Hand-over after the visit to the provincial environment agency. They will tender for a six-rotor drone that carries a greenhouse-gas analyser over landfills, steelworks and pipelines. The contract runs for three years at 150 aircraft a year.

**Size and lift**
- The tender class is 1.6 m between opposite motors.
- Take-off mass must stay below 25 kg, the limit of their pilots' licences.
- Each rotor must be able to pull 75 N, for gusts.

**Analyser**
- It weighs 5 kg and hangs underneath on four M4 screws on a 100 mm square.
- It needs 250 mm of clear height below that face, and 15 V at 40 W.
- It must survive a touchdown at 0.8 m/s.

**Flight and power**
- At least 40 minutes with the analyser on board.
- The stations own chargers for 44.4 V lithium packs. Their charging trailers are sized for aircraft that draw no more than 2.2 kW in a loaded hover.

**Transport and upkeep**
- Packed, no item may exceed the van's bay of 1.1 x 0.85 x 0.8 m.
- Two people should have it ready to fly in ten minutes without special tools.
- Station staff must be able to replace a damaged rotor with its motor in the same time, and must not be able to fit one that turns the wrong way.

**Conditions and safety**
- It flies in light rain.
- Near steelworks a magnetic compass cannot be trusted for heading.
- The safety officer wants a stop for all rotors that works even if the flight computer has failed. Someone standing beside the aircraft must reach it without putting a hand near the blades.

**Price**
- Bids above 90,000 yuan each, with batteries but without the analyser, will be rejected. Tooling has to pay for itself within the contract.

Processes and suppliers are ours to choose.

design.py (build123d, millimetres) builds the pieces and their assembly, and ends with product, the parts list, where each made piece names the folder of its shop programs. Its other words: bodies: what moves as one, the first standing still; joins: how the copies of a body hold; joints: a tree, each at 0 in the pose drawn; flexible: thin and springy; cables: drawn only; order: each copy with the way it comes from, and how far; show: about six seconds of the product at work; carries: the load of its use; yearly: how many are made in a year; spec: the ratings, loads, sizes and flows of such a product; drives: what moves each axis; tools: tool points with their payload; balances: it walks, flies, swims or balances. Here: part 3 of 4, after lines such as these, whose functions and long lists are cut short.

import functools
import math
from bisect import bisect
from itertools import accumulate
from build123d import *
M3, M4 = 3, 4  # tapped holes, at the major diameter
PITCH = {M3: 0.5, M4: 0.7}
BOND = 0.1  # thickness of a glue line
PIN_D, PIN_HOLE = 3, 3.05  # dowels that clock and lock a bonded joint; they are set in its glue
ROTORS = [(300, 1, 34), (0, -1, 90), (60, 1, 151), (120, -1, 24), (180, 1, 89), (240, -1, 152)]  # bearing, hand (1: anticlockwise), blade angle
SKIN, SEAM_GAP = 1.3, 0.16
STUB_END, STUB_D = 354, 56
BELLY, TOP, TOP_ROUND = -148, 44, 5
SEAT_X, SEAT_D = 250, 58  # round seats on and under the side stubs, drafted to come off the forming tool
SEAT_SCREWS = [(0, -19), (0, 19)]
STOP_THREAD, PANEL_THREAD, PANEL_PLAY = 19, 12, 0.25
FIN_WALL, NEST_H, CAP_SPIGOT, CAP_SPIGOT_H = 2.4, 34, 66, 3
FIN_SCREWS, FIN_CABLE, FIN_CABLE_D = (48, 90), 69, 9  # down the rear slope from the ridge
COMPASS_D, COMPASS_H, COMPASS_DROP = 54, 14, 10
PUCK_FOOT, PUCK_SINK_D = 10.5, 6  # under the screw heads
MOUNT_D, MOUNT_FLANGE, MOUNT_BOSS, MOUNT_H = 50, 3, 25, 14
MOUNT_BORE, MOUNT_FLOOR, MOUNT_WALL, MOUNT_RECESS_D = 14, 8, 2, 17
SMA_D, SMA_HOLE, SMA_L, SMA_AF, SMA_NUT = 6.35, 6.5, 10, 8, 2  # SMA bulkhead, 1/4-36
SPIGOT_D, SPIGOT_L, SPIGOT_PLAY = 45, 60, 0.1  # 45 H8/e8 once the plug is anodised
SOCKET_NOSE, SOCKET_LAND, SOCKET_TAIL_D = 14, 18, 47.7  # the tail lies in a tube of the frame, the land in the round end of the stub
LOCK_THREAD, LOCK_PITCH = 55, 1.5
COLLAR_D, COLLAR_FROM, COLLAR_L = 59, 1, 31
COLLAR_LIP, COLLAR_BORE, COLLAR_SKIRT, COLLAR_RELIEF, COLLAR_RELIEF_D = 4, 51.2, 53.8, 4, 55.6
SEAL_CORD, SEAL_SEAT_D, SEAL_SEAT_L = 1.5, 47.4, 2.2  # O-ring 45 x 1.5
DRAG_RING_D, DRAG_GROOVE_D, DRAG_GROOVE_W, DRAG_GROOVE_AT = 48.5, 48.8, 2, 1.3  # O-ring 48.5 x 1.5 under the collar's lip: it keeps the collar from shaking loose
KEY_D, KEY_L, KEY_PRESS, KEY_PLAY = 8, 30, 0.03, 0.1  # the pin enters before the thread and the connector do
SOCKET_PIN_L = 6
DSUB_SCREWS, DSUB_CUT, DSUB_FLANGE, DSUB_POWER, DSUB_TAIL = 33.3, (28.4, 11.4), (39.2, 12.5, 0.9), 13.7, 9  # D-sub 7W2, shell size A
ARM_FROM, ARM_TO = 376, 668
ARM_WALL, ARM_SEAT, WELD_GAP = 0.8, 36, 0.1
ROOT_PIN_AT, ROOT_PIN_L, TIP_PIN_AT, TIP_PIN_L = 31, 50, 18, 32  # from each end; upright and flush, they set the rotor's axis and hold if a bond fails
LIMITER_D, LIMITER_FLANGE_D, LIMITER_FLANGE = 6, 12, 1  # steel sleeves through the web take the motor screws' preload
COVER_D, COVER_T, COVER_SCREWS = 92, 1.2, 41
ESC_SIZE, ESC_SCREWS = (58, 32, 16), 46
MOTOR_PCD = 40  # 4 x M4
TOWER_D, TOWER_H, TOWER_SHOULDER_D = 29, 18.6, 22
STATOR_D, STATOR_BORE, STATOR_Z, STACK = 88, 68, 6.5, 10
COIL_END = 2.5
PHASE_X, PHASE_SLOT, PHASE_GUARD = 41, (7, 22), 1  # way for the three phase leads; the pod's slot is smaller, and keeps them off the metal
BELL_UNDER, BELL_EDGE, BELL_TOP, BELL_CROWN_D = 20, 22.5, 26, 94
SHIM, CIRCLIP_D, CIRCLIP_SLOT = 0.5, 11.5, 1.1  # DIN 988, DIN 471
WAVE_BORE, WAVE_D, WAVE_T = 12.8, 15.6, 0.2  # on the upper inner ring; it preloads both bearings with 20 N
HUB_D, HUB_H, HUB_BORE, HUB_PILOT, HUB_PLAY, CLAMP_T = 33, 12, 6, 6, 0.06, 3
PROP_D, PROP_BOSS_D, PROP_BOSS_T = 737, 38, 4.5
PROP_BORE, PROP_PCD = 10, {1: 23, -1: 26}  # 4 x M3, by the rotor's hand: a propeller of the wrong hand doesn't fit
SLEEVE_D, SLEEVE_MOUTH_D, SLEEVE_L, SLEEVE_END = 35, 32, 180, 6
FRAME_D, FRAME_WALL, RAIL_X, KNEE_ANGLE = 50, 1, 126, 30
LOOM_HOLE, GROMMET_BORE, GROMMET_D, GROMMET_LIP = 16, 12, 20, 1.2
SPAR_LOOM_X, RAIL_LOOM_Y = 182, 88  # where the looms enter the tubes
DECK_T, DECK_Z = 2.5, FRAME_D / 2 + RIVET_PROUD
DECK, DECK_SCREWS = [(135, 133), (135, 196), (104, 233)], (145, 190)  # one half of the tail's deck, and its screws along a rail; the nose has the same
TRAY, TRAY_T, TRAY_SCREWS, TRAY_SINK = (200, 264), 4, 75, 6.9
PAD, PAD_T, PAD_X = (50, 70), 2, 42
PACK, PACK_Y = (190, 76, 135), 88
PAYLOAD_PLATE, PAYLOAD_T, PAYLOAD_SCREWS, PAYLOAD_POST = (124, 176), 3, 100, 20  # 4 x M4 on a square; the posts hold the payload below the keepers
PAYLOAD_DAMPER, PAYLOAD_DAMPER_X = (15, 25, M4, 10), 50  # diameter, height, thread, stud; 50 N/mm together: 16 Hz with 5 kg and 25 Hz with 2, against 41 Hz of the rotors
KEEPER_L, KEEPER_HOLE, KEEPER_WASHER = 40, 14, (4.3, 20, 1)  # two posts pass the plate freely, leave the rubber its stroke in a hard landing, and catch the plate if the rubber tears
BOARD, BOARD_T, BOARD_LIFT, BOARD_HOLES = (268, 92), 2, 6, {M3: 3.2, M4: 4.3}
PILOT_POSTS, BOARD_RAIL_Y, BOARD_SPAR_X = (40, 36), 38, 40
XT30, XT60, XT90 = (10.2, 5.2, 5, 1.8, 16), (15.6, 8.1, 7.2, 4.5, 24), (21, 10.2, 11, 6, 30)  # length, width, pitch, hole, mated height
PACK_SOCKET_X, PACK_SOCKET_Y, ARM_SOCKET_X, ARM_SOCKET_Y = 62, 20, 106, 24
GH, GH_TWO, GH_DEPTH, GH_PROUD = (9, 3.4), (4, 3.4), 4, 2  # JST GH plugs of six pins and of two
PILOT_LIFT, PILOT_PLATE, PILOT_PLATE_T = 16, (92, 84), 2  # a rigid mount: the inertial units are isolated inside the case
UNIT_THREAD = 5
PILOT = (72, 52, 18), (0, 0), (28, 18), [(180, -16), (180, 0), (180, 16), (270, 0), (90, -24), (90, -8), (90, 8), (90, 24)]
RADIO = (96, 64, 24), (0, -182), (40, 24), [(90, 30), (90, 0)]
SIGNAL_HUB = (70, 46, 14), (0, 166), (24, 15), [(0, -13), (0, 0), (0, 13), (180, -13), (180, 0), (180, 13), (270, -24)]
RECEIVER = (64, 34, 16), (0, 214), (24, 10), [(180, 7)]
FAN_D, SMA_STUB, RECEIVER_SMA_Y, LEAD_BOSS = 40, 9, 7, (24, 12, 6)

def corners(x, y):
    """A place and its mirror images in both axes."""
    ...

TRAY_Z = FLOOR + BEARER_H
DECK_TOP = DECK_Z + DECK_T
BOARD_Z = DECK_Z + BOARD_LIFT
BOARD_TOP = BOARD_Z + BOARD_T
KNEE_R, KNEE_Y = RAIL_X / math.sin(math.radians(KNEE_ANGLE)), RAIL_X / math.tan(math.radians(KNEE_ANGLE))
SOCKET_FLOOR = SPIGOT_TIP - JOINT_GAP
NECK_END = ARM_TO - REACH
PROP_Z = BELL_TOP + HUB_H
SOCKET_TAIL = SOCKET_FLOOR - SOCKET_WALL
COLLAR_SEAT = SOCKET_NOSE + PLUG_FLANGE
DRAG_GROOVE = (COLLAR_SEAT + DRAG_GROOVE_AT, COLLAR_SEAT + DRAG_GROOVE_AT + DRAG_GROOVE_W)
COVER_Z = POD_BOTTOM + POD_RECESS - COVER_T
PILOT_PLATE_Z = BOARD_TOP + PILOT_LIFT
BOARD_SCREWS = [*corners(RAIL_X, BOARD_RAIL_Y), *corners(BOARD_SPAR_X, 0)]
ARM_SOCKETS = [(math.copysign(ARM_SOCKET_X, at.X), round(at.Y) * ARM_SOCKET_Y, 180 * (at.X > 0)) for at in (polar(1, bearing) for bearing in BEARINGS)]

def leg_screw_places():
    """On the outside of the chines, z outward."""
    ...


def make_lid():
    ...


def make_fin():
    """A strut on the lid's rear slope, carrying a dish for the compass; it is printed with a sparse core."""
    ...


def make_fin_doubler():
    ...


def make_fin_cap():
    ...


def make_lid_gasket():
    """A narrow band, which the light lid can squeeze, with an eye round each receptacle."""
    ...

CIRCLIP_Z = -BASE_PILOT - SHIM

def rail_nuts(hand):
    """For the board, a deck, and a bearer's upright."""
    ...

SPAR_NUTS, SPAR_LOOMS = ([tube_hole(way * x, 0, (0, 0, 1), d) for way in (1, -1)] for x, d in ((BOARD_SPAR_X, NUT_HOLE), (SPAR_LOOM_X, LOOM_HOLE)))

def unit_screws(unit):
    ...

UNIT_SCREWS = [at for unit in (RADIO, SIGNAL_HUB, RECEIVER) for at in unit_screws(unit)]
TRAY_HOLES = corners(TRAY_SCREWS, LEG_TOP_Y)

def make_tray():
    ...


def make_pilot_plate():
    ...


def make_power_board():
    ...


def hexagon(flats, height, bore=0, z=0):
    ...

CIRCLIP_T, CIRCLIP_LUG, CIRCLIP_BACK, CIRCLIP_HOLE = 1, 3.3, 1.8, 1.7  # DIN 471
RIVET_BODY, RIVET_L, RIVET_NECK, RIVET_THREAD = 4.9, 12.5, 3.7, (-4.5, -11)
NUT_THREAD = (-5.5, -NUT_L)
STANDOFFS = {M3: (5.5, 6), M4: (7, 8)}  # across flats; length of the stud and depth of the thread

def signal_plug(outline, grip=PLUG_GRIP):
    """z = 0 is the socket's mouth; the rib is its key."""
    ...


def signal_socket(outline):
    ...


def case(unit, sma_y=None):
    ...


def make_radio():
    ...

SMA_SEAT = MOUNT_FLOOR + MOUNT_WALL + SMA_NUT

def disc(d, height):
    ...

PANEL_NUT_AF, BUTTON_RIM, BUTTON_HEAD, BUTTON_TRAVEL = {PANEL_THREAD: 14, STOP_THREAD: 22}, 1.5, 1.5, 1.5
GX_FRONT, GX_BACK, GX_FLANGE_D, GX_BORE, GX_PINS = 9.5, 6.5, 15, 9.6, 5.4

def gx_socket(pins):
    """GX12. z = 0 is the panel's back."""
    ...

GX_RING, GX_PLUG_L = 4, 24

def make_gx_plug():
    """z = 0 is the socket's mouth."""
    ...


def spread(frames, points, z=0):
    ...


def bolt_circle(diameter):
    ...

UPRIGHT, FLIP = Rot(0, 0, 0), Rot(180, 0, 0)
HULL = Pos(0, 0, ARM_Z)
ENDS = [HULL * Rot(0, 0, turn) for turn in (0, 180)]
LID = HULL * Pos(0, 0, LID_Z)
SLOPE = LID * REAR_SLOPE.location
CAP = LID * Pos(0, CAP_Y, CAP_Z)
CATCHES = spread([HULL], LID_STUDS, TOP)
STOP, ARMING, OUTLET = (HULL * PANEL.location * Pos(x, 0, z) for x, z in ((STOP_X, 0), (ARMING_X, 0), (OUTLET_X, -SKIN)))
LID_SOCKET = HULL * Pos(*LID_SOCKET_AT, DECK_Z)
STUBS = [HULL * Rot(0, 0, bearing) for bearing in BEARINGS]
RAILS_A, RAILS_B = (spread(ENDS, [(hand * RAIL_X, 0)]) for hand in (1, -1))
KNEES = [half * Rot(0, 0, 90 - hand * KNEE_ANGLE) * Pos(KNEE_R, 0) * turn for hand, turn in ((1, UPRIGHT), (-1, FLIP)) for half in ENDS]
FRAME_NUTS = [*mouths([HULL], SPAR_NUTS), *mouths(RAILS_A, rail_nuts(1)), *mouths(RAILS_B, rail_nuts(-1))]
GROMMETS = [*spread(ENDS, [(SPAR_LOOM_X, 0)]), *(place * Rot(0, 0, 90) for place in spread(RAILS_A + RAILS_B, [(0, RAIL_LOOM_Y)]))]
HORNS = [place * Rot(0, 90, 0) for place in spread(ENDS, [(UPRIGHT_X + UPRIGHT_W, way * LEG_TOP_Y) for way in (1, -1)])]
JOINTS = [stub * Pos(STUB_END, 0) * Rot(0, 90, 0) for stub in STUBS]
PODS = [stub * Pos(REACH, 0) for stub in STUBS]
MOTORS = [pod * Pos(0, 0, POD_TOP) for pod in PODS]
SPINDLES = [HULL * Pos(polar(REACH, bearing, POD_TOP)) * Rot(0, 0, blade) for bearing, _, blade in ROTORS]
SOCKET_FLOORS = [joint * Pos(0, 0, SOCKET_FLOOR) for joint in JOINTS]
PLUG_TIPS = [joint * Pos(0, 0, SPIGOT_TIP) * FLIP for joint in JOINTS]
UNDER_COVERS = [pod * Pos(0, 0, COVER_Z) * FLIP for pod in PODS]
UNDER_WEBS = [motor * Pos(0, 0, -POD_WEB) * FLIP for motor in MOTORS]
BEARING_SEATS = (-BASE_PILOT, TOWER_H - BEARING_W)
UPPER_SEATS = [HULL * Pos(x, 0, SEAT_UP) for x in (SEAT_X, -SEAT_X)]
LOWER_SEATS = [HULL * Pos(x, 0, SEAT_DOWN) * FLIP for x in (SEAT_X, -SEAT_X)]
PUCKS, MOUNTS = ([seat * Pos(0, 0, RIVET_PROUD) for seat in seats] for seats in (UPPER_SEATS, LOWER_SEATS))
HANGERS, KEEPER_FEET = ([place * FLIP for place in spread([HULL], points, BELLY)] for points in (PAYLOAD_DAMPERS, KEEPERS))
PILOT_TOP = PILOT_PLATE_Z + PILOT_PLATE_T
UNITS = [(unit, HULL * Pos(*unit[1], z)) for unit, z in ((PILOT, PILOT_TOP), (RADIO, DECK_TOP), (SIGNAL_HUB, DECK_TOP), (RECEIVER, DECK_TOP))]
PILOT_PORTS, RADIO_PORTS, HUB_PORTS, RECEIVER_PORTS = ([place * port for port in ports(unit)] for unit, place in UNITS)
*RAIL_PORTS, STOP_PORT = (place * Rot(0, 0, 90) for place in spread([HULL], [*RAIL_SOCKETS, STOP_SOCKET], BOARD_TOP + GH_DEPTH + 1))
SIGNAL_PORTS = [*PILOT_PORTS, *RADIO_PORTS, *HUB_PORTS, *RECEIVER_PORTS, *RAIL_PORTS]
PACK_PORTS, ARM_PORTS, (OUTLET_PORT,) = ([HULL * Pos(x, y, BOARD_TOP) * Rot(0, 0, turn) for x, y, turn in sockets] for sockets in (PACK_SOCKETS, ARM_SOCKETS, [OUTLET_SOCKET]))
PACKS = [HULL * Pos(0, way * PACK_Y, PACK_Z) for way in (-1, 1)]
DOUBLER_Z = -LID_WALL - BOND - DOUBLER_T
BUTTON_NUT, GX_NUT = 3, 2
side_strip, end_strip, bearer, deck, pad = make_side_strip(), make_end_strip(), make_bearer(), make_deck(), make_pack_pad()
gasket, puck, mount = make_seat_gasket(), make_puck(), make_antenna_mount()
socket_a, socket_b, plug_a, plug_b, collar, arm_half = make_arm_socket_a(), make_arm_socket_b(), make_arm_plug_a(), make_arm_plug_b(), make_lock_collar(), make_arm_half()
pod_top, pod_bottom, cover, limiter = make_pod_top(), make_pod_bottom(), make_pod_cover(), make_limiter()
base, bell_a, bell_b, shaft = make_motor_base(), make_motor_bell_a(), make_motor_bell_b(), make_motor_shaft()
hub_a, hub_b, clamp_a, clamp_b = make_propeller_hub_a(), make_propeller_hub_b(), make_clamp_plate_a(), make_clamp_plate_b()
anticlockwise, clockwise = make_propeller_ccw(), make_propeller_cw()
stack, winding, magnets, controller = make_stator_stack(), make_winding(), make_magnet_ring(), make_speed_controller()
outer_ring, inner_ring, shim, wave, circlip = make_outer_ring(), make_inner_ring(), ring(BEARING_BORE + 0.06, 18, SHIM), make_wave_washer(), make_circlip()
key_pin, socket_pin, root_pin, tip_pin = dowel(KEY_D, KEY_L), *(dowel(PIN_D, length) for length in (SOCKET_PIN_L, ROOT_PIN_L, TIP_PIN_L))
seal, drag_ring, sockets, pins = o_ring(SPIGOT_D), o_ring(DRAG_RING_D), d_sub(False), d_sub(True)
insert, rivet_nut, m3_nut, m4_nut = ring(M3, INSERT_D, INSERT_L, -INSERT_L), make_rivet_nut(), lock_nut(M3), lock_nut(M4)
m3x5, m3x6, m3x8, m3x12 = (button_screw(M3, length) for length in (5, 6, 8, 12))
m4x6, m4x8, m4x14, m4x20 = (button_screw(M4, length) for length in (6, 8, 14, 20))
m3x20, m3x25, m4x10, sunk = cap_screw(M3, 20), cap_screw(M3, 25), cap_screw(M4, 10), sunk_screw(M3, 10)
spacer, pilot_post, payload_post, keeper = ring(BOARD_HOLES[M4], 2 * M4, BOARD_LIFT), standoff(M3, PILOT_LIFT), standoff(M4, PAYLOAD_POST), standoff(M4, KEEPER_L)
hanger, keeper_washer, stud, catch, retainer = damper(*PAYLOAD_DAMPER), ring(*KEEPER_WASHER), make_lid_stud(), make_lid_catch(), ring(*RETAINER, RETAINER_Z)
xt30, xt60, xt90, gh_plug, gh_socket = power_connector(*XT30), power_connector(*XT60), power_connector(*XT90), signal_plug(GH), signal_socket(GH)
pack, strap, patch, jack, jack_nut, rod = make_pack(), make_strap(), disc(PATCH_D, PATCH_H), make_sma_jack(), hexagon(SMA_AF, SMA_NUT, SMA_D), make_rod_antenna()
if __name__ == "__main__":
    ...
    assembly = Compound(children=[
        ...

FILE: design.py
        *[place * Pos(0, 0, KEEPER_L) * keeper_washer for place in KEEPER_FEET],  # Keeper washer
        *[place * Pos(0, 0, KEEPER_L + KEEPER_WASHER[2]) * m4x8 for place in KEEPER_FEET],  # Keeper screw
        HULL * Pos(0, 0, TRAY_Z) * make_tray(),  # Battery tray-1
        *[place * sunk for place in spread([HULL], TRAY_HOLES, TRAY_Z + TRAY_T)],  # Tray screw
        *[place * pad for place in spread([HULL], corners(PAD_X, PACK_Y), TRAY_Z + TRAY_T)],  # Battery pad
        *[place * pack for place in PACKS],  # Battery pack
        *[half * Pos(0, PACK_Y, TRAY_Z) * strap for half in ENDS[::-1]],  # Battery strap
        *[seat * gasket for seat in LOWER_SEATS + UPPER_SEATS],  # Seat gasket
        *[place * mount for place in MOUNTS],  # Antenna mount
        *[place * Pos(0, 0, MOUNT_FLOOR) * jack for place in MOUNTS],  # Antenna jack
        *[place * Pos(0, 0, SMA_SEAT - SMA_NUT) * jack_nut for place in MOUNTS],  # Antenna jack nut
        *[place * Pos(0, 0, SMA_SEAT) * rod for place in MOUNTS],  # Rod antenna
        *[place * m3x12 for place in spread(MOUNTS, SEAT_SCREWS, MOUNT_FLANGE)],  # Mount screw
        *[place * puck for place in PUCKS],  # Puck
        *[place * Pos(0, 0, 1) * patch for place in PUCKS],  # Patch antenna
        *[place * m3x20 for place in spread(PUCKS, SEAT_SCREWS, PUCK_FOOT)],  # Puck screw
        *[half * Pos(0, 0, DECK_Z) * deck for half in ENDS],  # Deck
        *[place * m4x14 for place in spread(ENDS, [(way * RAIL_X, y) for way in (1, -1) for y in DECK_SCREWS], DECK_TOP)],  # Deck screw
        LID_SOCKET * gx_socket(6),  # Lid socket-1
        LID_SOCKET * hexagon(PANEL_NUT_AF[PANEL_THREAD], GX_NUT, PANEL_THREAD, DECK_T),  # Lid socket nut-1
        LID_SOCKET * Pos(0, 0, GX_FRONT) * make_gx_plug(),  # Lid plug-1
        *[place * spacer for place in spread([HULL], BOARD_SCREWS, DECK_Z)],  # Board spacer
        HULL * Pos(0, 0, BOARD_Z) * make_power_board(),  # Power board-1
        *[place * m4x20 for place in spread([HULL], BOARD_SCREWS, BOARD_TOP)],  # Board screw
        *[place * xt90[0] for place in PACK_PORTS],  # Battery socket
        *[place * xt90[1] for place in PACK_PORTS],  # Battery plug
        *[place * xt60[0] for place in ARM_PORTS],  # Loom socket
        *[place * xt60[1] for place in ARM_PORTS],  # Loom plug
        OUTLET_PORT * xt30[0],  # Outlet socket-1
        OUTLET_PORT * xt30[1],  # Outlet plug-1
        STOP_PORT * signal_socket(GH_TWO),  # Stop socket-1
        STOP_PORT * signal_plug(GH_TWO),  # Stop plug-1
        *[place * gh_socket for place in RAIL_PORTS],  # Rail socket
        *[place * gh_plug for place in SIGNAL_PORTS],  # Signal plug
        *[place * pilot_post for place in spread([HULL], corners(*PILOT_POSTS), BOARD_TOP)],  # Controller post
        *[place * FLIP * m3_nut for place in spread([HULL], corners(*PILOT_POSTS), BOARD_Z)],  # Controller post nut
        HULL * Pos(0, 0, PILOT_PLATE_Z) * make_pilot_plate(),  # Controller plate-1
        *[place * m3x6 for place in spread([HULL], corners(*PILOT_POSTS), PILOT_TOP)],  # Controller plate screw
        UNITS[0][1] * case(PILOT),  # Flight controller-1
        UNITS[1][1] * make_radio(),  # Radio-1
        UNITS[2][1] * case(SIGNAL_HUB),  # Signal hub-1
        UNITS[3][1] * case(RECEIVER, RECEIVER_SMA_Y),  # Heading receiver-1
        *[place * FLIP * m3x6 for place in spread([HULL], unit_screws(PILOT), PILOT_PLATE_Z) + spread([HULL], UNIT_SCREWS, DECK_Z)],  # Unit screw
        *[place * catch for place in CATCHES],  # Lid catch
        HULL * Pos(0, 0, TOP) * make_lid_gasket(),  # Lid gasket-1
        LID * make_lid(),  # Lid-1
        *[place * stud for place in CATCHES],  # Lid stud
        *[place * retainer for place in CATCHES],  # Stud retainer
        SLOPE * Pos(0, FIN_CABLE, DOUBLER_Z) * make_fin_doubler(),  # Fin doubler-1
        LID * make_fin(),  # Fin-1
        *[SLOPE * Pos(0, down) * FLIP * insert for down in FIN_SCREWS],  # Fin insert
        *[SLOPE * Pos(0, down, DOUBLER_Z) * FLIP * m3x8 for down in FIN_SCREWS],  # Fin screw
        CAP * Pos(0, 0, -COMPASS_DROP) * disc(COMPASS_D, COMPASS_H),  # Compass-1
        CAP * make_fin_cap(),  # Fin cap-1
        *[joint * plug_a for joint in JOINTS[::2]],  # Arm plug A
        *[joint * plug_b for joint in JOINTS[1::2]],  # Arm plug B
        *[joint * Pos(0, 0, SOCKET_NOSE - SEAL_SEAT_L / 2) * seal for joint in JOINTS],  # Arm seal
        *[joint * Pos(0, 0, sum(DRAG_GROOVE) / 2) * drag_ring for joint in JOINTS],  # Collar friction ring
        *[joint * collar for joint in JOINTS],  # Lock collar
        *[stub * Pos(ARM_FROM, 0) * turn * arm_half for stub in STUBS for turn in (UPRIGHT, FLIP)],  # Arm half
        *[stub * Pos(ARM_FROM + ROOT_PIN_AT, 0, -ROOT_PIN_L / 2) * root_pin for stub in STUBS],  # Root pin
        *[stub * Pos(ARM_TO - TIP_PIN_AT, 0, -TIP_PIN_L / 2) * tip_pin for stub in STUBS],  # Tip pin
        *[pod * pod_top for pod in PODS],  # Pod top
        *[pod * pod_bottom for pod in PODS],  # Pod bottom
        *[place * insert for place in spread(UNDER_COVERS, bolt_circle(2 * COVER_SCREWS), -COVER_T)],  # Pod insert
        *[pod * Pos(0, 0, COVER_Z) * cover for pod in PODS],  # Pod cover
        *[place * m3x5 for place in spread(UNDER_COVERS, bolt_circle(2 * COVER_SCREWS))],  # Cover screw
        *[pod * Pos(0, 0, COVER_Z + COVER_T) * controller for pod in PODS],  # Speed controller
        *[place * m3x5 for place in spread(UNDER_COVERS, corners(ESC_SCREWS / 2, 0))],  # Speed controller screw
        *[motor * base for motor in MOTORS],  # Motor base
        *[place * limiter for place in spread(UNDER_WEBS, bolt_circle(MOTOR_PCD))],  # Compression limiter

        *[place * m4x10 for place in spread(UNDER_WEBS, bolt_circle(MOTOR_PCD), LIMITER_FLANGE)],  # Motor screw
        *[motor * stack for motor in MOTORS],  # Stator
        *[motor * winding for motor in MOTORS],  # Winding
        *[motor * Pos(0, 0, z) * outer_ring for motor in MOTORS for z in BEARING_SEATS],  # Bearing outer ring
        *[spindle * Pos(0, 0, z) * inner_ring for spindle in SPINDLES for z in BEARING_SEATS],  # Bearing inner ring
        *[spindle * bell_a for spindle in SPINDLES[::2]],  # Motor bell A
        *[spindle * bell_b for spindle in SPINDLES[1::2]],  # Motor bell B
        *[spindle * magnets for spindle in SPINDLES],  # Magnet ring
        *[spindle * shaft for spindle in SPINDLES],  # Motor shaft
        *[spindle * Pos(0, 0, z) * shim for spindle in SPINDLES for z in (CIRCLIP_Z, BELL_UNDER - SHIM)],  # Shim
        *[spindle * Pos(0, 0, TOWER_H) * wave for spindle in SPINDLES],  # Wave washer
        *[spindle * Pos(0, 0, CIRCLIP_Z - CIRCLIP_T) * circlip for spindle in SPINDLES],  # Circlip
        *[spindle * Pos(0, 0, BELL_TOP) * hub_a for spindle in SPINDLES[::2]],  # Propeller hub A
        *[spindle * Pos(0, 0, BELL_TOP) * hub_b for spindle in SPINDLES[1::2]],  # Propeller hub B
        *[spindle * Pos(0, 0, PROP_Z) * anticlockwise for spindle in SPINDLES[::2]],  # Anticlockwise propeller
        *[spindle * Pos(0, 0, PROP_Z) * clockwise for spindle in SPINDLES[1::2]],  # Clockwise propeller
        *[spindle * Pos(0, 0, PROP_Z + PROP_BOSS_T) * clamp_a for spindle in SPINDLES[::2]],  # Clamp plate A
        *[spindle * Pos(0, 0, PROP_Z + PROP_BOSS_T) * clamp_b for spindle in SPINDLES[1::2]],  # Clamp plate B
        *[place * m3x25 for spindle, (_, hand, _) in zip(SPINDLES, ROTORS) for place in spread([spindle], bolt_circle(PROP_PCD[hand]), PROP_Z + PROP_BOSS_T + CLAMP_T)],  # Propeller screw
    ])


# ---------------------------------------------------------------- product
def copies(name, count, first=1):
    return [f"{name}-{k}" for k in range(first, first + count)]


def of(name, k, each=1):
    """The copies that belong to arm, side or seat k, counted from 0."""
    return copies(name, each, k * each + 1)


def one(name, k):
    return f"{name}-{k + 1}"


def handed(name, k):
    """Arm k's socket, plug or rotor piece: A for the anticlockwise rotors, B for the others."""
    return one(f"{name} {'AB'[k % 2]}", k // 2)


def made(folder, material, finish, **more):
    return {"folder": folder, "material": material, "finish": finish, **more}


def bought(name, material, finish, grams, *threads):
    return {"bought": name, "material": material, "finish": finish, "grams": grams, **({"threads": list(threads)} if threads else {})}


def thread(male, d, pitch, start, end, x=0, y=0):
    return {"male": male, "d": d, "pitch": pitch, "from": [x, y, start], "to": [x, y, end]}


def tapped(d, points, start, end):
    return [thread(False, d, PITCH[d], start, end, x, y) for x, y, *_ in points]


def avionics(name, unit, grams):
    return bought(name, "aluminium", BLACK_ANODISED, grams, *tapped(M3, corners(*unit[2]), 0, UNIT_THREAD))


def damper_pieces(name, size, grams):
    d, height, m, stud = size
    sold = f"soft rubber buffer mount {d} x {height} M{m}, stud {stud} mm and tapped hole, 40 shore a"
    return {
        f"{name} stud": bought(sold, "zinc steel", "zinc steel", grams[0], thread(True, m, PITCH[m], 0, -stud)),
        f"{name} rubber": bought(sold, "rubber, 40 shore a", "black rubber", grams[1]),
        f"{name} bush": bought(sold, "zinc steel", "zinc steel", grams[2], thread(False, m, PITCH[m], height, height - m)),
    }


def button_pieces(name, sold, barrel, pitch, finish, grams):
    return {
        f"{name} switch": bought(sold, "stainless steel 304", "stainless steel", grams[0], thread(True, barrel, pitch, 0, -barrel)),
        f"{name} button": bought(sold, "stainless steel 304", finish, grams[1]),
        f"{name} switch nut": bought(sold, "nickel brass", "nickel", grams[2], thread(False, barrel, pitch, -SKIN, -SKIN - BUTTON_NUT)),
    }


def gx_pieces(name, sold, panel):
    return {
        f"{name} socket": bought(sold, "zinc alloy, nickel plated", "nickel", 6.2, thread(True, PANEL_THREAD, 1, 0, GX_FRONT)),
        f"{name} socket nut": bought(sold, "brass, nickel plated", "nickel", 1, thread(False, PANEL_THREAD, 1, panel, panel + GX_NUT)),
    }


def standoff_piece(d, length, metal, finish, grams):
    flats, stud = STANDOFFS[d]
    return bought(f"male-female hexagon standoff M{d} x {length} + {stud}, {flats} across flats, {metal}", metal, finish, grams, thread(True, d, PITCH[d], 0, -stud), thread(False, d, PITCH[d], length, length - stud))


def propeller_of(k):
    return one("Clockwise propeller" if k % 2 else "Anticlockwise propeller", k // 2)


def towards(place):
    return [round(v, 4) for v in Plane(place).z_dir]


def put(names, way=None, travel=30, **more):
    return {"put": [names] if isinstance(names, str) else names, **({"from": list(way), "travel": travel} if way else {}), **more}


def group(name, way, travel, *steps):
    return [{"group": name, "steps": list(steps)}, put("@" + name, way, travel)]


def back(way):
    return [-v for v in way]


UP, DOWN = [0, 0, 1], [0, 0, -1]
ARMS, SIDES = range(len(ROTORS)), range(2)
ALUMINIUM, SHEET, NYLON, LAMINATE, EPDM = "aluminium 6061-T6", "aluminium 5052-H32", "PA6-GF30", "phenolic laminate", "rubber EPDM"
WHITE, BLACK, BLACK_ANODISED = "white paint", "black paint", "#1c1c1e anodised aluminium"
MOTOR_SET = "frameless brushless outrunner motor set 8810, 36 slots, 42 poles, 100 rpm/V, 50 V 30 A"
SMA_JACK, SMA_PITCH = "SMA bulkhead jack with pigtail", 0.706
RIVET_NUTS = copies("Rivet nut", 4 * len(SEAT_SCREWS))
STRIPS = [*copies("Side strip", 4), *copies("End strip", 2)]
RAILS, HALVES = [*copies("Rail A", 2), *copies("Rail B", 2)], ["Lower hull-1", "Upper hull-1"]
TUBE_OF_ARM = ["Knee-4", "Spar-1", "Knee-1", "Knee-3", "Spar-1", "Knee-2"]
TUBE_OF_NUT = [*["Spar-1"] * len(SPAR_NUTS), *(name for name in RAILS for _ in rail_nuts(1))]
TUBE_OF_GROMMET = [*["Spar-1"] * len(SPAR_LOOMS), *RAILS]
BOARD_SOCKETS = [*copies("Battery socket", 2), *copies("Loom socket", 6), *copies("Rail socket", len(RAIL_PORTS)), "Outlet socket-1", "Stop socket-1"]
PORT_OWNERS = [name for name, listed in (("Flight controller-1", PILOT_PORTS), ("Radio-1", RADIO_PORTS), ("Signal hub-1", HUB_PORTS), ("Heading receiver-1", RECEIVER_PORTS)) for _ in listed] + copies("Rail socket", len(RAIL_PORTS))


def arm_joins(k):
    """The arm's halves are TIG welded. Epoxy bonds the rest, on anodised or etched metal and on abraded, primed nylon."""
    socket, plug, halves, pod = handed("Arm socket", k), handed("Arm plug", k), of("Arm half", k, 2), [one("Pod top", k), one("Pod bottom", k)]
    bonded = [(socket, [TUBE_OF_ARM[k], *HALVES, *of("Socket pin", k, 2)]), (plug, [*halves, one("Root pin", k)]), *((name, [half, one("Tip pin", k)]) for name, half in zip(pod, halves)), (pod[0], pod[1:])]
    bell, pairs = handed("Motor bell", k), [("Motor base", "Stator", "glue"), ("Circlip", "Motor shaft", "snap")]
    seated = [("Pod insert", 4, "Pod bottom"), ("Compression limiter", 4, "Pod top"), ("Bearing outer ring", 2, "Motor base")]  # the inserts are melted in
    return [
        [*halves, "weld"], [socket, one("Key pin", k), "press"], [bell, one("Magnet ring", k), "glue"], [bell, one("Motor shaft", k), "press"], *([a, b, "glue"] for a, others in bonded for b in others),
        *([one(a, k), one(b, k), how] for a, b, how in pairs), *([name, one(seat, k), "press"] for piece, each, seat in seated for name in of(piece, k, each))]


def gear_joins(k):
    """TIG welds all round each tube end; the frame is heat treated and coated before the sleeves go on."""
    legs = [one("Leg A", k), one("Leg B", k)]
    welds = [[leg, other, "weld"] for leg, flange in zip(legs, of("Leg flange", k, 2)) for other in (flange, one("Skid", k), one("Leg tie", k))]
    return [*welds, *([sleeve, one("Skid", k), "glue"] for sleeve in of("Skid sleeve", k, 2))]


def frame_steps():
    """It is welded and drilled in one jig."""
    along = lambda place, way: [round(v, 4) for v in getattr(Plane(place), way)]
    return [
        put("Spar-1"), *(put(name, along(place, "y_dir"), 40) for name, place in zip(RAILS, RAILS_A + RAILS_B)), *(put(one("Knee", k), along(place, "x_dir")) for k, place in enumerate(KNEES)),
        *(put(one("Frame nut", k), towards(place)) for k, place in enumerate(FRAME_NUTS)), put(copies("Grommet", len(GROMMETS)), UP)]


def socket_steps(k):
    out = towards(JOINTS[k])
    socket = group(f"socket {k + 1}", out, 70, put(handed("Arm socket", k)), put(one("Key pin", k), back(out), 40), put(one("Hull connector", k), out, 90), put(of("Connector screw", k, 2), out, 90))
    return [*socket, *(put(pin, way) for pin, way in zip(of("Socket pin", k, 2), (UP, DOWN)))]


def hull_steps():
    """The frame takes the bearers, and the halves close round both."""
    out = towards(STOP)
    cradle = group("cradle", DOWN, 60, put("Battery tray-1"), put(copies("Battery pad", 4), UP), put(copies("Bearer", 2), DOWN), put(copies("Tray screw", 4), UP))
    panel = [step for name in ("Stop", "Arming") for step in (put([f"{name} switch-1", f"{name} button-1"], out, 50), put(f"{name} switch nut-1", back(out), 40))]
    lower = group("lower hull", DOWN, 200, put("Lower hull-1"), put(RIVET_NUTS[:4], DOWN), put(STRIPS, UP), *panel, put("Payload socket-1", back(out)), put("Payload socket nut-1", out))
    upper = group("upper hull", UP, 60, put("Upper hull-1"), put([*RIVET_NUTS[4:], *copies("Lid catch", len(CATCHES))], UP))
    return [*cradle, *(put(one("Bearer screw", k), towards(place), 22) for k, place in enumerate(HORNS)), *lower, *(step for k in SIDES for step in gear_steps(k)), *upper]


def gear_steps(k):
    rear, out = [0, 1 - 2 * k, 0], towards(leg_screw_places()[4 * k])
    welding = [put(one("Leg tie", k)), put(one("Leg A", k), back(rear)), put(one("Leg B", k), rear), put(one("Skid", k), DOWN), put(of("Leg flange", k, 2), back(out))]
    sleeves = [put(name, way, SLEEVE_L + 10) for name, way in zip(of("Skid sleeve", k, 2), (rear, back(rear)))]
    return [*group(f"gear {k + 1}", out, 60, *welding, *sleeves), put(of("Leg screw", k, 4), out)]


def antenna_steps(k):
    mount = group(f"mount {k + 1}", DOWN, 30, put(one("Antenna mount", k)), put(one("Antenna jack", k), UP), put(one("Antenna jack nut", k), DOWN))
    puck = group(f"puck {k + 1}", UP, 30, put(one("Puck", k)), put(one("Patch antenna", k), DOWN))
    return [put(one("Seat gasket", k), DOWN), *mount, put(of("Mount screw", k, 2), DOWN), put(one("Rod antenna", k), DOWN), put(one("Seat gasket", k + 2), UP), *puck, put(of("Puck screw", k, 2), UP)]


def payload_steps():
    dampers = [put([one(f"Payload damper {part}", k) for part in ("stud", "rubber", "bush")], DOWN) for k in range(4)]
    plate = group("payload plate", DOWN, 30, put("Payload plate-1"), put(copies("Payload post", 4), DOWN), put(copies("Payload post nut", 4), UP))
    return [*dampers, put(copies("Keeper post", 2), DOWN), *plate, put(copies("Payload screw", 4), DOWN), put(copies("Keeper washer", 2), DOWN), put(copies("Keeper screw", 2), DOWN)]


def avionics_steps():
    tail = group("tail deck", UP, 60, put("Deck-1"), put(["Signal hub-1", "Heading receiver-1"], UP), put(copies("Unit screw", 8, 9), DOWN), put("Lid socket-1", DOWN), put("Lid socket nut-1", UP))
    nose = group("nose deck", UP, 60, put("Deck-2"), put("Radio-1", UP), put(copies("Unit screw", 4, 5), DOWN))
    board = group("board", UP, 60, put("Power board-1"), put(BOARD_SOCKETS, UP), put(copies("Controller post", 4), UP), put(copies("Controller post nut", 4), DOWN))
    pilot = group("controller", UP, 30, put("Controller plate-1"), put("Flight controller-1", UP), put(copies("Unit screw", 4), DOWN))
    return [
        *tail, *nose, put(copies("Deck screw", 8), UP, 60), put(copies("Board spacer", len(BOARD_SCREWS)), UP), *board, put(copies("Board screw", len(BOARD_SCREWS)), UP, 60),
        put([*copies("Loom plug", 6), "Outlet plug-1", "Stop plug-1"], UP, 40), *pilot, put(copies("Controller plate screw", 4), UP),
        *(put(one("Signal plug", k), towards(port), 12) for k, port in enumerate(SIGNAL_PORTS))]


def lid_steps():
    out = towards(SLOPE)
    fin = group("fin", out, 30, put("Fin-1"), put(copies("Fin insert", 2), back(out)), put("Compass-1", UP), put("Fin cap-1", UP))
    return group("lid", UP, 80, put("Lid-1"), put("Fin doubler-1", back(out)), *fin, put(copies("Fin screw", 2), back(out)), put(copies("Lid stud", len(CATCHES)), UP), put(copies("Stud retainer", len(CATCHES)), DOWN))


def arm_steps(k):
    out, n = towards(JOINTS[k]), k + 1
    bearings = [put([outer, inner], way) for outer, inner, way in zip(of("Bearing outer ring", k, 2), of("Bearing inner ring", k, 2), (DOWN, UP))]
    (lower_shim, upper_shim), (upper_half, lower_half) = of("Shim", k, 2), of("Arm half", k, 2)
    rotor = group(f"rotor {n}", UP, 40, put(handed("Motor bell", k)), put(one("Magnet ring", k), DOWN), put(one("Motor shaft", k), UP, 40), put(upper_shim, DOWN, 40), put(one("Wave washer", k), DOWN, 40))
    motor = group(f"motor {n}", UP, 30, put(one("Motor base", k)), *bearings, put([one("Stator", k), one("Winding", k)], UP), *rotor, put(lower_shim, DOWN), put(one("Circlip", k), DOWN))
    tube = group(f"tube {n}", out, 50, put(lower_half), put(upper_half, UP))
    top = group(f"pod top {n}", UP, 30, put(one("Pod top", k)), put(of("Compression limiter", k, 4), DOWN, 60))
    pod = group(f"pod {n}", out, 50, put(one("Pod bottom", k)), put(of("Pod insert", k, 4), DOWN), *top)
    cover = group(f"cover {n}", DOWN, 30, put(one("Pod cover", k)), put(one("Speed controller", k), UP), put(of("Speed controller screw", k, 2), DOWN))
    return group(
        f"arm {n}", out, 80, put(handed("Arm plug", k)), put(one("Collar friction ring", k), out, 60), put(one("Lock collar", k), out, 70), *tube, *pod, put([one("Root pin", k), one("Tip pin", k)], UP, 60),
        put(one("Arm seal", k), back(out), 70), put(one("Arm connector", k), back(out)), put(of("Connector screw", k + len(ARMS), 2), back(out)),
        *motor, put(of("Motor screw", k, 4), DOWN, 100), *cover, put(of("Cover screw", k, 4), DOWN))


def propeller_steps(k):
    return [put(name, UP, 40) for name in (handed("Propeller hub", k), propeller_of(k), handed("Clamp plate", k), of("Propeller screw", k, 4))]


def at(place, x=0, y=0, z=0):
    return (place * Pos(x, y, z)).position


def end(place, x=0, y=0, z=0):
    """A lead's end, with the way it leaves."""
    return at(place, x, y, z), Plane(place).z_dir


def lead(d, colour, start, via, finish):
    """via: points, or points with their directions."""
    points = [start[0], *(stop[0] if isinstance(stop, tuple) else stop for stop in via), finish[0]]
    ways = [start[1], *(stop[1] if isinstance(stop, tuple) else (c - b).normalized() + (b - a).normalized() for stop, a, b, c in zip(via, points, points[1:], points[2:])), -finish[1]]
    return {"d": d, "finish": f"{colour} rubber", "through": [["frame", [round(v, 2) for v in point], [round(v, 3) for v in way.normalized()]] for point, way in zip(points, ways)]}


def inside(*points, x=1, y=1):
    """Points in the hull, mirrored by x and y; three more numbers give a direction."""
    mirrored = lambda u, v, z: Vector(x * u, y * v, z)
    return [(at(HULL, *mirrored(*p[:3])), mirrored(*p[3:])) if p[3:] else at(HULL, *mirrored(*p)) for p in points]


def plugged(port):
    return end(port, z=GH_PROUD)


WIRE_8, WIRE_14, PHASE_WIRE, SIGNAL, COAX, CORE = 6.3, 3.5, 3, 2.6, 2.5, 1.8  # diameters; 8, 14 and 20 AWG silicone wire
POLES_OF_A_PAIR = ((1, "red"), (-1, "black"))
LOOM_Z, POD_LOOP, LOOM_BEND = BOARD_TOP + XT60[4], 14, 15


def arm_leads(k):
    """Board and signal hub through the frame to the arm's socket, its plug to the speed controller, and that to the winding. They loop in the pod, so that the cover comes down."""
    x, y = (math.copysign(1, v) for v in ARM_SOCKETS[k][:2])
    slanting, stub, pod, wall = ARM_SOCKETS[k][1] != 0, STUBS[k], PODS[k], FRAME_D / 2
    hull_end, arm_end = (lambda side, place=place: end(place * FLIP, 0, side, DSUB_TAIL) for place in (SOCKET_FLOORS[k], PLUG_TIPS[k]))
    esc_z, esc_x, out = COVER_Z + COVER_T + ESC_SIZE[2] / 2, ESC_SIZE[0] / 2, Plane(JOINTS[k]).z_dir
    u_turn = lambda way, lane: [(at(pod, way * esc_x, lane, esc_z + 2 * POD_LOOP), out), (at(pod, way * (esc_x + POD_LOOP), lane, esc_z + POD_LOOP), Vector(0, 0, -way))][::way]
    past_the_pins = lambda side, lane, z: [at(stub, STUB_END + 20, lane, z), at(pod, NECK_END - ARM_SEAT, lane, z), at(pod, -100, lane, z), at(pod, -45, 0.7 * side - 7), *u_turn(1, 0.7 * side - 7)]
    feed = lambda side: (at(pod, esc_x, 0.7 * side - 7, esc_z), out)
    into_rail = lambda u, v: inside((RAIL_X + u, RAIL_LOOM_Y + v, wall, 0, 0, -1), (RAIL_X + u, RAIL_LOOM_Y + v + LOOM_BEND, wall - LOOM_BEND + v, 0, 1, -0.1), x=x, y=y)
    into_spar = lambda u, v: inside((SPAR_LOOM_X + u, v, wall, 0, 0, -1), (SPAR_LOOM_X + u + LOOM_BEND, v, wall - LOOM_BEND + u, 1, 0, -0.1), x=x, y=x)
    leads = []
    for pole, colour in POLES_OF_A_PAIR:
        side, pin = pole * DSUB_POWER / 2, ARM_SOCKET_X - pole * XT60[2] / 2
        if slanting:
            arch = inside((pin + 2, ARM_SOCKET_Y + 15, LOOM_Z + 14, 0.2, 1, 0), (pin + 12, 72, 54), x=x, y=y)
            via = [*arch, *into_rail(-2 * pole, -2), *inside((RAIL_X, 160, 4 * pole), x=x, y=y), at(stub, KNEE_R + 10, side)]
        else:
            arch = inside((pin + 6, 13 * pole, LOOM_Z + 14, 1, 2 * pole, 0), (pin + 17, 27 * pole, 56), (142, 20 * pole, 39), (164, 4 * pole, 38.5, 1, -0.25 * pole, 0), x=x, y=x)
            via = [*arch, *into_spar(-2, 2 * pole), at(stub, SEAT_X, side)]
        leads.append(lead(WIRE_14, colour, end(ARM_PORTS[k], pole * XT60[2] / 2, 0, XT60[4]), via, hull_end(-side)))
        leads.append(lead(WIRE_14, colour, arm_end(side), past_the_pins(side, 0.75 * side, 0), feed(side)))
    if not slanting:
        via = [*inside((96, 163, 33), (136, 128, 34), (145, 70, 31), (166, 32, 33), (SPAR_LOOM_X + 2.6, 12, 36.5, 0.2, -1, 0), x=x), *into_spar(2.6, 0)]
    elif y > 0:
        via = [*inside((70, 172, 33), (112, 152, 38), (RAIL_X, 106, 40, 0, -1, 0), x=x), *into_rail(0, 2.6), at(stub, KNEE_R, 0, 6)]
    else:
        via = [*inside((62, 158, 33), (96, 156, 33), (133, 122, 33), (140, 60, 30), (141, -55, 30), (137, -84, 37, -0.6, -0.8, 0), x=x), *into_rail(0, 2.6), at(stub, KNEE_R, 0, 6)]
    leads.append(lead(SIGNAL, "grey", plugged(HUB_PORTS[k]), via, hull_end(0)))
    leads.append(lead(SIGNAL, "grey", arm_end(0), past_the_pins(0, -4, 4), feed(0)))
    for side, colour in ((-6, "blue"), (0, "yellow"), (6, "orange")):
        lane = 0.7 * side + 8
        via = [*u_turn(-1, lane), at(pod, 20, side + 4, 13), (at(pod, PHASE_X, side, 38), Vector(UP))]
        leads.append(lead(PHASE_WIRE, colour, (at(pod, -esc_x, lane, esc_z), -out), via, (at(MOTORS[k], PHASE_X, side, STATOR_Z - COIL_END - 0.6), Vector(DOWN))))
    return leads


def side_leads(k):
    """One pack to the board, one rod antenna to the radio, and one puck to the heading receiver."""
    way, top = 1 - 2 * k, BOARD_TOP + XT90[4]
    leads = []
    for pole, colour in POLES_OF_A_PAIR:
        pin = pole * XT90[2] / 2
        via = inside((PACK_SOCKET_X + pin, PACK_Y - 8, top - 8), (PACK_SOCKET_X + pin, PACK_SOCKET_Y + 22, top + 21.5, 0, -1, 0), y=-way)
        leads.append(lead(WIRE_8, colour, end(PACKS[k], PACK_SOCKET_X + pin, 0, PACK[2] + LEAD_BOSS[2]), via, end(PACK_PORTS[k], pin, 0, XT90[4])))
    sma = lambda unit, place, y: (at(place, way * (unit[0][0] / 2 + SMA_STUB), y, unit[0][2] / 2), Vector(way, 0, 0))
    under = inside((238, -2, -31, -1, -0.25, 0), (170, -26, -33), (122, -72, -36), (104, -140, -30), (90, -184, -4), (86, -190, 26, -0.1, 0, 1), x=way)
    over = inside((238, 2, 31, -1, 0.25, 0), (180, 36, 32), (149, 100, 35), (138, 160, 38), (100, 214, 37), x=way)
    leads.append(lead(COAX, "brown", end(MOUNTS[k] * FLIP, z=-1), under, sma(*UNITS[1], 0)))
    leads.append(lead(COAX, "brown", end(PUCKS[k] * FLIP, z=-1), over, sma(*UNITS[3], RECEIVER_SMA_Y)))
    return leads


def control_leads():
    """They skirt the packs, so that these lift out. The compass has a loop, and its plug is undone with the lid held ajar."""
    port, supply, under_lid = [plugged(p) for p in PILOT_PORTS], [plugged(p) for p in RAIL_PORTS], SLOPE * Pos(0, FIN_CABLE)
    tags = lambda place, barrel, x=0: end(place * FLIP, x, 0, 2 * barrel)
    outlet = lambda x, y: end(OUTLET * FLIP, x, y, GX_BACK + 3.5)
    aft = lambda n: inside((-84, 44 - 3 * (n % 2), 52 + 3 * (n // 2)), (-100 - 3 * (n % 2), 66, 46 + 3 * (n // 2)), (-100 - 3 * (n % 2), 120, 42 + 3 * (n // 2)))
    down = lambda n: [*aft(n), *inside((-92 - 3 * (n % 2), 172, 42 + 3 * (n // 2)), (-83 - 3 * (n % 2), 190 + 3 * (n // 2), DECK_Z, 0.1, 0.1, -1))]
    across = lambda n, x: inside((x - 14, 42, 61 + n / 2, -1, 0.1, 0))
    return [
        lead(SIGNAL, "red", supply[2], [], port[0]),
        lead(SIGNAL, "red", supply[1], [], port[1]),
        lead(SIGNAL, "red", supply[0], inside((-66, -20, 55), (-88, -42, 54), (-100, -66, 48), (-100, -116, 42), (-80, -133, 41), (-44, -135, 40.5)), plugged(RADIO_PORTS[0])),
        lead(SIGNAL, "grey", port[3], inside((-16, -42, 61, -1, 0, 0), (-82, -45, 60), (-100, -68, 54), (-100, -116, 48), (-80, -132, 46), (-16, -133, 44)), plugged(RADIO_PORTS[1])),
        *(lead(CORE, colour, end(STOP_PORT, pole * 0.9, 0, GH_PROUD), [*inside((-64, 34 + pole, 52)), *down(n), *inside((-40, 186 + 2 * pole, -40))], tags(STOP, STOP_THREAD, 2.5 * pole)) for n, (pole, colour) in enumerate(POLES_OF_A_PAIR)),
        *(lead(CORE, colour, end(OUTLET_PORT, pole * XT30[2] / 2, 0, XT30[4]), [*inside((-64 + pole, -16, 62), (-72 + pole, 20, 58)), *down(n), *inside((-56, 196 + 2 * pole, -50))], outlet(1.9 * pole, 1.9)) for n, (pole, colour) in enumerate(POLES_OF_A_PAIR, 2)),
        lead(SIGNAL, "grey", port[2], [*inside((-58, -8, 67), (-68, 22, 64)), *down(4), *inside((-54, 202, -52))], outlet(0, -1.9)),
        lead(SIGNAL, "grey", port[4], [*across(12, 24), *aft(8), *inside((-84, 130, 50), (-38, 129, 38))], plugged(HUB_PORTS[6])),
        lead(SIGNAL, "grey", port[5], [*across(8, 8), *down(5), *inside((-24, 194, -44))], tags(ARMING, PANEL_THREAD)),
        lead(SIGNAL, "grey", port[6], [*across(4, -8), *down(6), *inside((-62, 190, 2), (10, 158, -2), (56, 146, 0))], end(LID_SOCKET * FLIP, z=GX_BACK + 3.5)),
        lead(SIGNAL, "grey", port[7], [*across(0, -24), *aft(7), *inside((-90, 170, 54), (-62, 202, 40))], plugged(RECEIVER_PORTS[0])),
        lead(SIGNAL, "grey", end(LID_SOCKET, z=GX_FRONT + GX_PLUG_L), [*inside((50, 142, 86), (-40, 142, 84), (-62, 172, 74), (-30, 200, 68)), at(under_lid, -5, 0, -13), end(under_lid), at(under_lid) * 0.8 + at(CAP, z=-NEST_H) * 0.2, at(CAP, 0, -3, -NEST_H - 6)], end(CAP * FLIP, z=COMPASS_DROP)),
    ]


def spin(seconds, *turns):
    return {"move": {f"R{k + 1}": 360 * hand * turn for k, ((_, hand, _), turn) in enumerate(zip(ROTORS, turns))}, "seconds": seconds, "steady": True}


SOCKET_THREADS = [thread(True, LOCK_THREAD, LOCK_PITCH, SOCKET_NOSE, BOND), *tapped(M3, corners(0, DSUB_SCREWS / 2), SOCKET_FLOOR, SOCKET_TAIL)]

product = {
    "name": "Six-rotor survey drone, 1.6 m",
    "yearly": 150,
    "pieces": {
        "Lower hull": made("lower_hull", "PC", WHITE),
        "Upper hull": made("upper_hull", "PC", WHITE),
        "Side strip": made("side_strip", "PC", "dark grey plastic"),
        "End strip": made("end_strip", "PC", "dark grey plastic"),
        "Spar": made("spar", ALUMINIUM, "aluminium"),
        "Rail A": made("rail_a", ALUMINIUM, "aluminium"),
        "Rail B": made("rail_b", ALUMINIUM, "aluminium"),
        "Knee": made("knee", ALUMINIUM, "aluminium"),
        "Bearer": made("bearer", ALUMINIUM, "anodised aluminium"),
        "Lid": made("lid", "PC", WHITE),
        "Lid gasket": made("lid_gasket", "foam", "light grey rubber"),  # this and the seat gaskets are closed-cell EPDM sponge
        "Fin doubler": made("fin_doubler", LAMINATE, "black plastic"),
        "Fin": made("fin", "ASA", WHITE),
        "Fin cap": made("fin_cap", "ASA", WHITE),
        "Puck": made("puck", "ASA", "white plastic"),
        "Seat gasket": made("seat_gasket", "foam", "light grey rubber"),
        "Antenna mount": made("antenna_mount", ALUMINIUM, BLACK_ANODISED),
        "Deck": made("deck", LAMINATE, "black plastic"),
        "Battery tray": made("tray", LAMINATE, "black plastic"),
        "Battery pad": made("pack_pad", EPDM, "black rubber"),
        "Payload plate": made("payload_plate", LAMINATE, "black plastic"),
        "Controller plate": made("pilot_plate", LAMINATE, "black plastic"),
        "Power board": made("power_board", "FR4", "green"),
        "Leg A": made("leg_a", ALUMINIUM, BLACK),
        "Leg B": made("leg_b", ALUMINIUM, BLACK),
        "Skid": made("skid", ALUMINIUM, BLACK),
        "Leg tie": made("tie", ALUMINIUM, BLACK),
        "Leg flange": made("leg_flange", ALUMINIUM, BLACK),
        "Skid sleeve": made("sleeve", "foam", "black rubber"),
        "Arm socket A": made("arm_socket_a", ALUMINIUM, "anodised aluminium", threads=SOCKET_THREADS),
        "Arm socket B": made("arm_socket_b", ALUMINIUM, "anodised aluminium", threads=SOCKET_THREADS),
        "Arm plug A": made("arm_plug_a", ALUMINIUM, "anodised aluminium"),
        "Arm plug B": made("arm_plug_b", ALUMINIUM, "anodised aluminium"),
        "Lock collar": made("lock_collar", ALUMINIUM, WHITE, threads=[thread(False, LOCK_THREAD, LOCK_PITCH, COLLAR_FROM, COLLAR_SEAT - COLLAR_RELIEF)]),
        "Arm half": made("arm_half", SHEET, WHITE),
        "Pod top": made("pod_top", NYLON, BLACK),
        "Pod bottom": made("pod_bottom", NYLON, BLACK),
        "Pod cover": made("pod_cover", ALUMINIUM, BLACK_ANODISED),
        "Motor base": made("motor_base", ALUMINIUM, "#a01c20 anodised aluminium"),
        "Motor bell A": made("motor_bell_a", ALUMINIUM, BLACK_ANODISED),
        "Motor bell B": made("motor_bell_b", ALUMINIUM, BLACK_ANODISED),
        "Motor shaft": made("motor_shaft", "stainless steel 303", "stainless steel"),
        "Propeller hub A": made("propeller_hub_a", ALUMINIUM, "anodised aluminium"),
        "Propeller hub B": made("propeller_hub_b", ALUMINIUM, "anodised aluminium"),
        "Clamp plate A": made("clamp_plate_a", ALUMINIUM, BLACK_ANODISED),
        "Clamp plate B": made("clamp_plate_b", ALUMINIUM, BLACK_ANODISED),
        **{f"{hand} propeller": bought(f"balanced carbon propeller 29 x 9.5, {hand.lower()}, bore 10, 4 holes on {PROP_PCD[way]}", "carbon laminate", "black plastic", 100) for hand, way in (("Anticlockwise", 1), ("Clockwise", -1))},
        "Stator": bought(MOTOR_SET, "electrical steel", "dark grey steel", 108),
        "Winding": bought(MOTOR_SET, "copper", "copper", 70),
        "Magnet ring": bought(MOTOR_SET, "steel and NdFeB", "blackened steel", 80),
        "Bearing outer ring": {"bought": "BEARING 6901"},  # sealed on both sides, 2RS
        "Bearing inner ring": {"bought": "BEARING 6901"},
        "Shim": bought("shim ring 12 x 18 x 0.5, steel, DIN 988", "steel strip, cold rolled", "steel", 0.555),
        "Wave washer": {**bought(f"wave spring washer {WAVE_D} x {WAVE_BORE} x {WAVE_T}, free height 1.5, 20 N at 0.9", "spring steel", "blackened spring steel", 0.1), "flexible": True},
        "Circlip": bought("shaft circlip DIN 471 12 x 1, groove 11.5 x 1.1", "spring steel", "blackened spring steel", 0.496),
        "Compression limiter": bought("flanged compression limiter M4, knurled 6 x 2.4, flange 12 x 1, steel", "zinc steel", "zinc steel", 1),
        "Speed controller": bought("potted brushless speed controller 12S 60 A with opto-isolated pulse input and plug-in leads", "aluminium", BLACK_ANODISED, 55, *tapped(M3, corners(ESC_SCREWS / 2, 0), 0, UNIT_THREAD)),
        "Hull connector": bought("sealed D-sub 7W2 socket with flange gasket, 2 x 40 A and 5 signal contacts", "tinned steel", "nickel", 13),
        "Arm connector": bought("D-sub 7W2 plug, 2 x 40 A and 5 signal contacts", "tinned steel", "nickel", 12),
        "Key pin": {"bought": f"ISO2338 {KEY_D}x{KEY_L}"},
        "Socket pin": {"bought": f"ISO2338 {PIN_D}x{SOCKET_PIN_L}"},
        "Root pin": {"bought": f"ISO2338 {PIN_D}x{ROOT_PIN_L}", "finish": WHITE},
        "Tip pin": {"bought": f"ISO2338 {PIN_D}x{TIP_PIN_L}", "finish": WHITE},
        "Arm seal": {"bought": f"ORING {SPIGOT_D}x{SEAL_CORD}"},
        "Collar friction ring": {"bought": f"ORING {DRAG_RING_D}x{SEAL_CORD}"},
        "Grommet": bought(f"open grommet for a {LOOM_HOLE} mm hole in 1 mm sheet, bore {GROMMET_BORE}", EPDM, "black rubber", 0.7),
        "Battery pack": bought("lithium battery pack 12S 44.4 V 22 Ah with protection, 100 A fuse and thermistor", "lithium cells in a sleeve", "blue plastic", 3500),
        "Battery strap": {**bought("hook-and-loop battery strap 25 x 500", "fabric", "black fabric", 11), "flexible": True},
        "Battery socket": bought("XT90 board socket, 90 A", "nylon and brass", "yellow plastic", 7),
        "Battery plug": bought("XT90-S anti-spark cable plug, 90 A", "nylon and brass", "yellow plastic", 8),
        "Loom socket": bought("XT60 board socket, 30 A", "nylon and brass", "yellow plastic", 3.5),
        "Loom plug": bought("XT60 cable plug, 30 A", "nylon and brass", "yellow plastic", 3.5),
        "Outlet socket": bought("XT30 board socket, 15 A", "nylon and brass", "yellow plastic", 1),
        "Outlet plug": bought("XT30 cable plug, 15 A", "nylon and brass", "yellow plastic", 1),
        "Rail socket": bought("JST GH board socket, 6 pins", "nylon", "white plastic", 0.2),
        "Signal plug": bought("JST GH cable plug, 6 pins", "nylon", "white plastic", 0.2),
        "Stop socket": bought("JST GH board socket, 2 pins", "nylon", "white plastic", 0.1),
        "Stop plug": bought("JST GH cable plug, 2 pins", "nylon", "white plastic", 0.1),
        "Flight controller": avionics("flight controller 5 V 3 W with three inertial units on their own gel mounts, and barometer", PILOT, 85),
        "Radio": avionics("900 MHz data radio 5 V 8 W with fan and an open-drain stop output", RADIO, 140),
        "Signal hub": avionics("CAN hub 5 V with six pulse outputs", SIGNAL_HUB, 36),
        "Heading receiver": avionics("dual-antenna GPS and BeiDou receiver 5 V 1 W", RECEIVER, 42),
        "Compass": bought("GPS and BeiDou antenna module with compass, 5 V", "plastic case", "black plastic", 32),
        "Patch antenna": bought("GPS and BeiDou patch antenna with pigtail", "ceramic", "beige plastic", 14),
        "Rod antenna": bought("900 MHz rod antenna, SMA", "TPU", "black plastic", 30, thread(False, SMA_D, SMA_PITCH, 0, SMA_L - SMA_NUT - 1)),
        "Antenna jack": bought(SMA_JACK, "brass", "brass", 3, thread(True, SMA_D, SMA_PITCH, 0, SMA_L)),
        "Antenna jack nut": bought("SMA bulkhead nut 1/4-36", "brass", "brass", 0.4, thread(False, SMA_D, SMA_PITCH, 0, SMA_NUT)),
        **button_pieces("Stop", "sealed red stop push button, 19 mm barrel, latching, 36 V 3 A", STOP_THREAD, 1, "red paint", (14, 3, 3)),
        **button_pieces("Arming", "sealed arming push button, 12 mm barrel, momentary, 36 V 2 A", PANEL_THREAD, 0.75, "stainless steel", (5, 0.8, 1.1)),
        **gx_pieces("Payload", "round payload panel socket GX12, 4 pins, 5 A", SKIN),
        **gx_pieces("Lid", "round panel socket GX12, 6 pins", DECK_T),
        "Lid plug": bought("round cable plug GX12, 6 pins", "zinc alloy, nickel plated", "nickel", 9, thread(False, PANEL_THREAD, 1, -GX_RING, 0)),
        **damper_pieces("Payload damper", PAYLOAD_DAMPER, (2.9, 4, 2.3)),
        "Payload post": standoff_piece(M4, PAYLOAD_POST, "steel", "zinc steel", 6.7),
        "Keeper post": standoff_piece(M4, KEEPER_L, "steel", "zinc steel", 13.3),
        "Keeper washer": bought("penny washer M4, 20 x 1, zinc steel", "mild steel", "zinc steel", 2.35),
        "Controller post": standoff_piece(M3, PILOT_LIFT, "aluminium", "aluminium", 1.1),
        "Board spacer": bought(f"round spacer M4 x {BOARD_LIFT}, 8 across, aluminium", "aluminium", "aluminium", 0.6),
        "Rivet nut": bought("sealed closed-end blind rivet nut M3, flat head 8 x 1, sheet 0.5-2, steel", "zinc steel", "zinc steel", 1.5, thread(False, M3, PITCH[M3], *RIVET_THREAD)),
        "Frame nut": bought("knurled blind rivet nut M4, flat head 9 x 1, sheet 0.5-2, steel", "zinc steel", "zinc steel", 1.4, thread(False, M4, PITCH[M4], *NUT_THREAD)),
        "Lid stud": bought("quarter-turn stud 4 mm, push to lock, slotted head", "stainless steel 304", "stainless steel", 1.7),
        "Lid catch": {**bought("sealed spring receptacle for a 4 mm quarter-turn stud, blind rivet type", "stainless spring steel 301", "stainless steel", 2.6), "flexible": True},
        "Stud retainer": {**bought("nylon retaining washer for a 4 mm quarter-turn stud", "pa6", "white plastic", 0.02), "flexible": True},
        # A screw that has no lock nut carries a nylon locking patch
        "Puck screw": {"bought": "ISO4762 M3x20", "finish": "stainless steel"},
        **{name: {"bought": size} for size, names in {
            "INSERT M3x4": ["Fin insert", "Pod insert"],
            "ISO10511 M3": ["Controller post nut"],
            "ISO10511 M4": ["Payload post nut"],
            "ISO7380 M3x5": ["Connector screw", "Cover screw", "Speed controller screw"],
            "ISO7380 M3x6": ["Controller plate screw", "Unit screw"],
            "ISO7380 M3x8": ["Fin screw"],
            "ISO7380 M3x12": ["Mount screw"],
            "ISO7380 M4x6": ["Payload screw"],
            "ISO7380 M4x8": ["Keeper screw"],
            "ISO7380 M4x14": ["Leg screw", "Deck screw"],
            "ISO7380 M4x20": ["Bearer screw", "Board screw"],
            "ISO10642 M3x10": ["Tray screw"],
            "ISO4762 M3x25": ["Propeller screw"],
            "ISO4762 M4x10": ["Motor screw"],
        }.items() for name in names},
    },
    "bodies": {
        "frame": [],
        **{f"rotor {k + 1}": [*(handed(name, k) for name in ("Motor bell", "Propeller hub", "Clamp plate")), *(one(name, k) for name in ("Magnet ring", "Motor shaft", "Wave washer", "Circlip")), propeller_of(k), *of("Bearing inner ring", k, 2), *of("Shim", k, 2), *of("Propeller screw", k, 4)] for k in ARMS},
        "arming button": ["Arming button-1"],
        "stop button": ["Stop button-1"],
    },
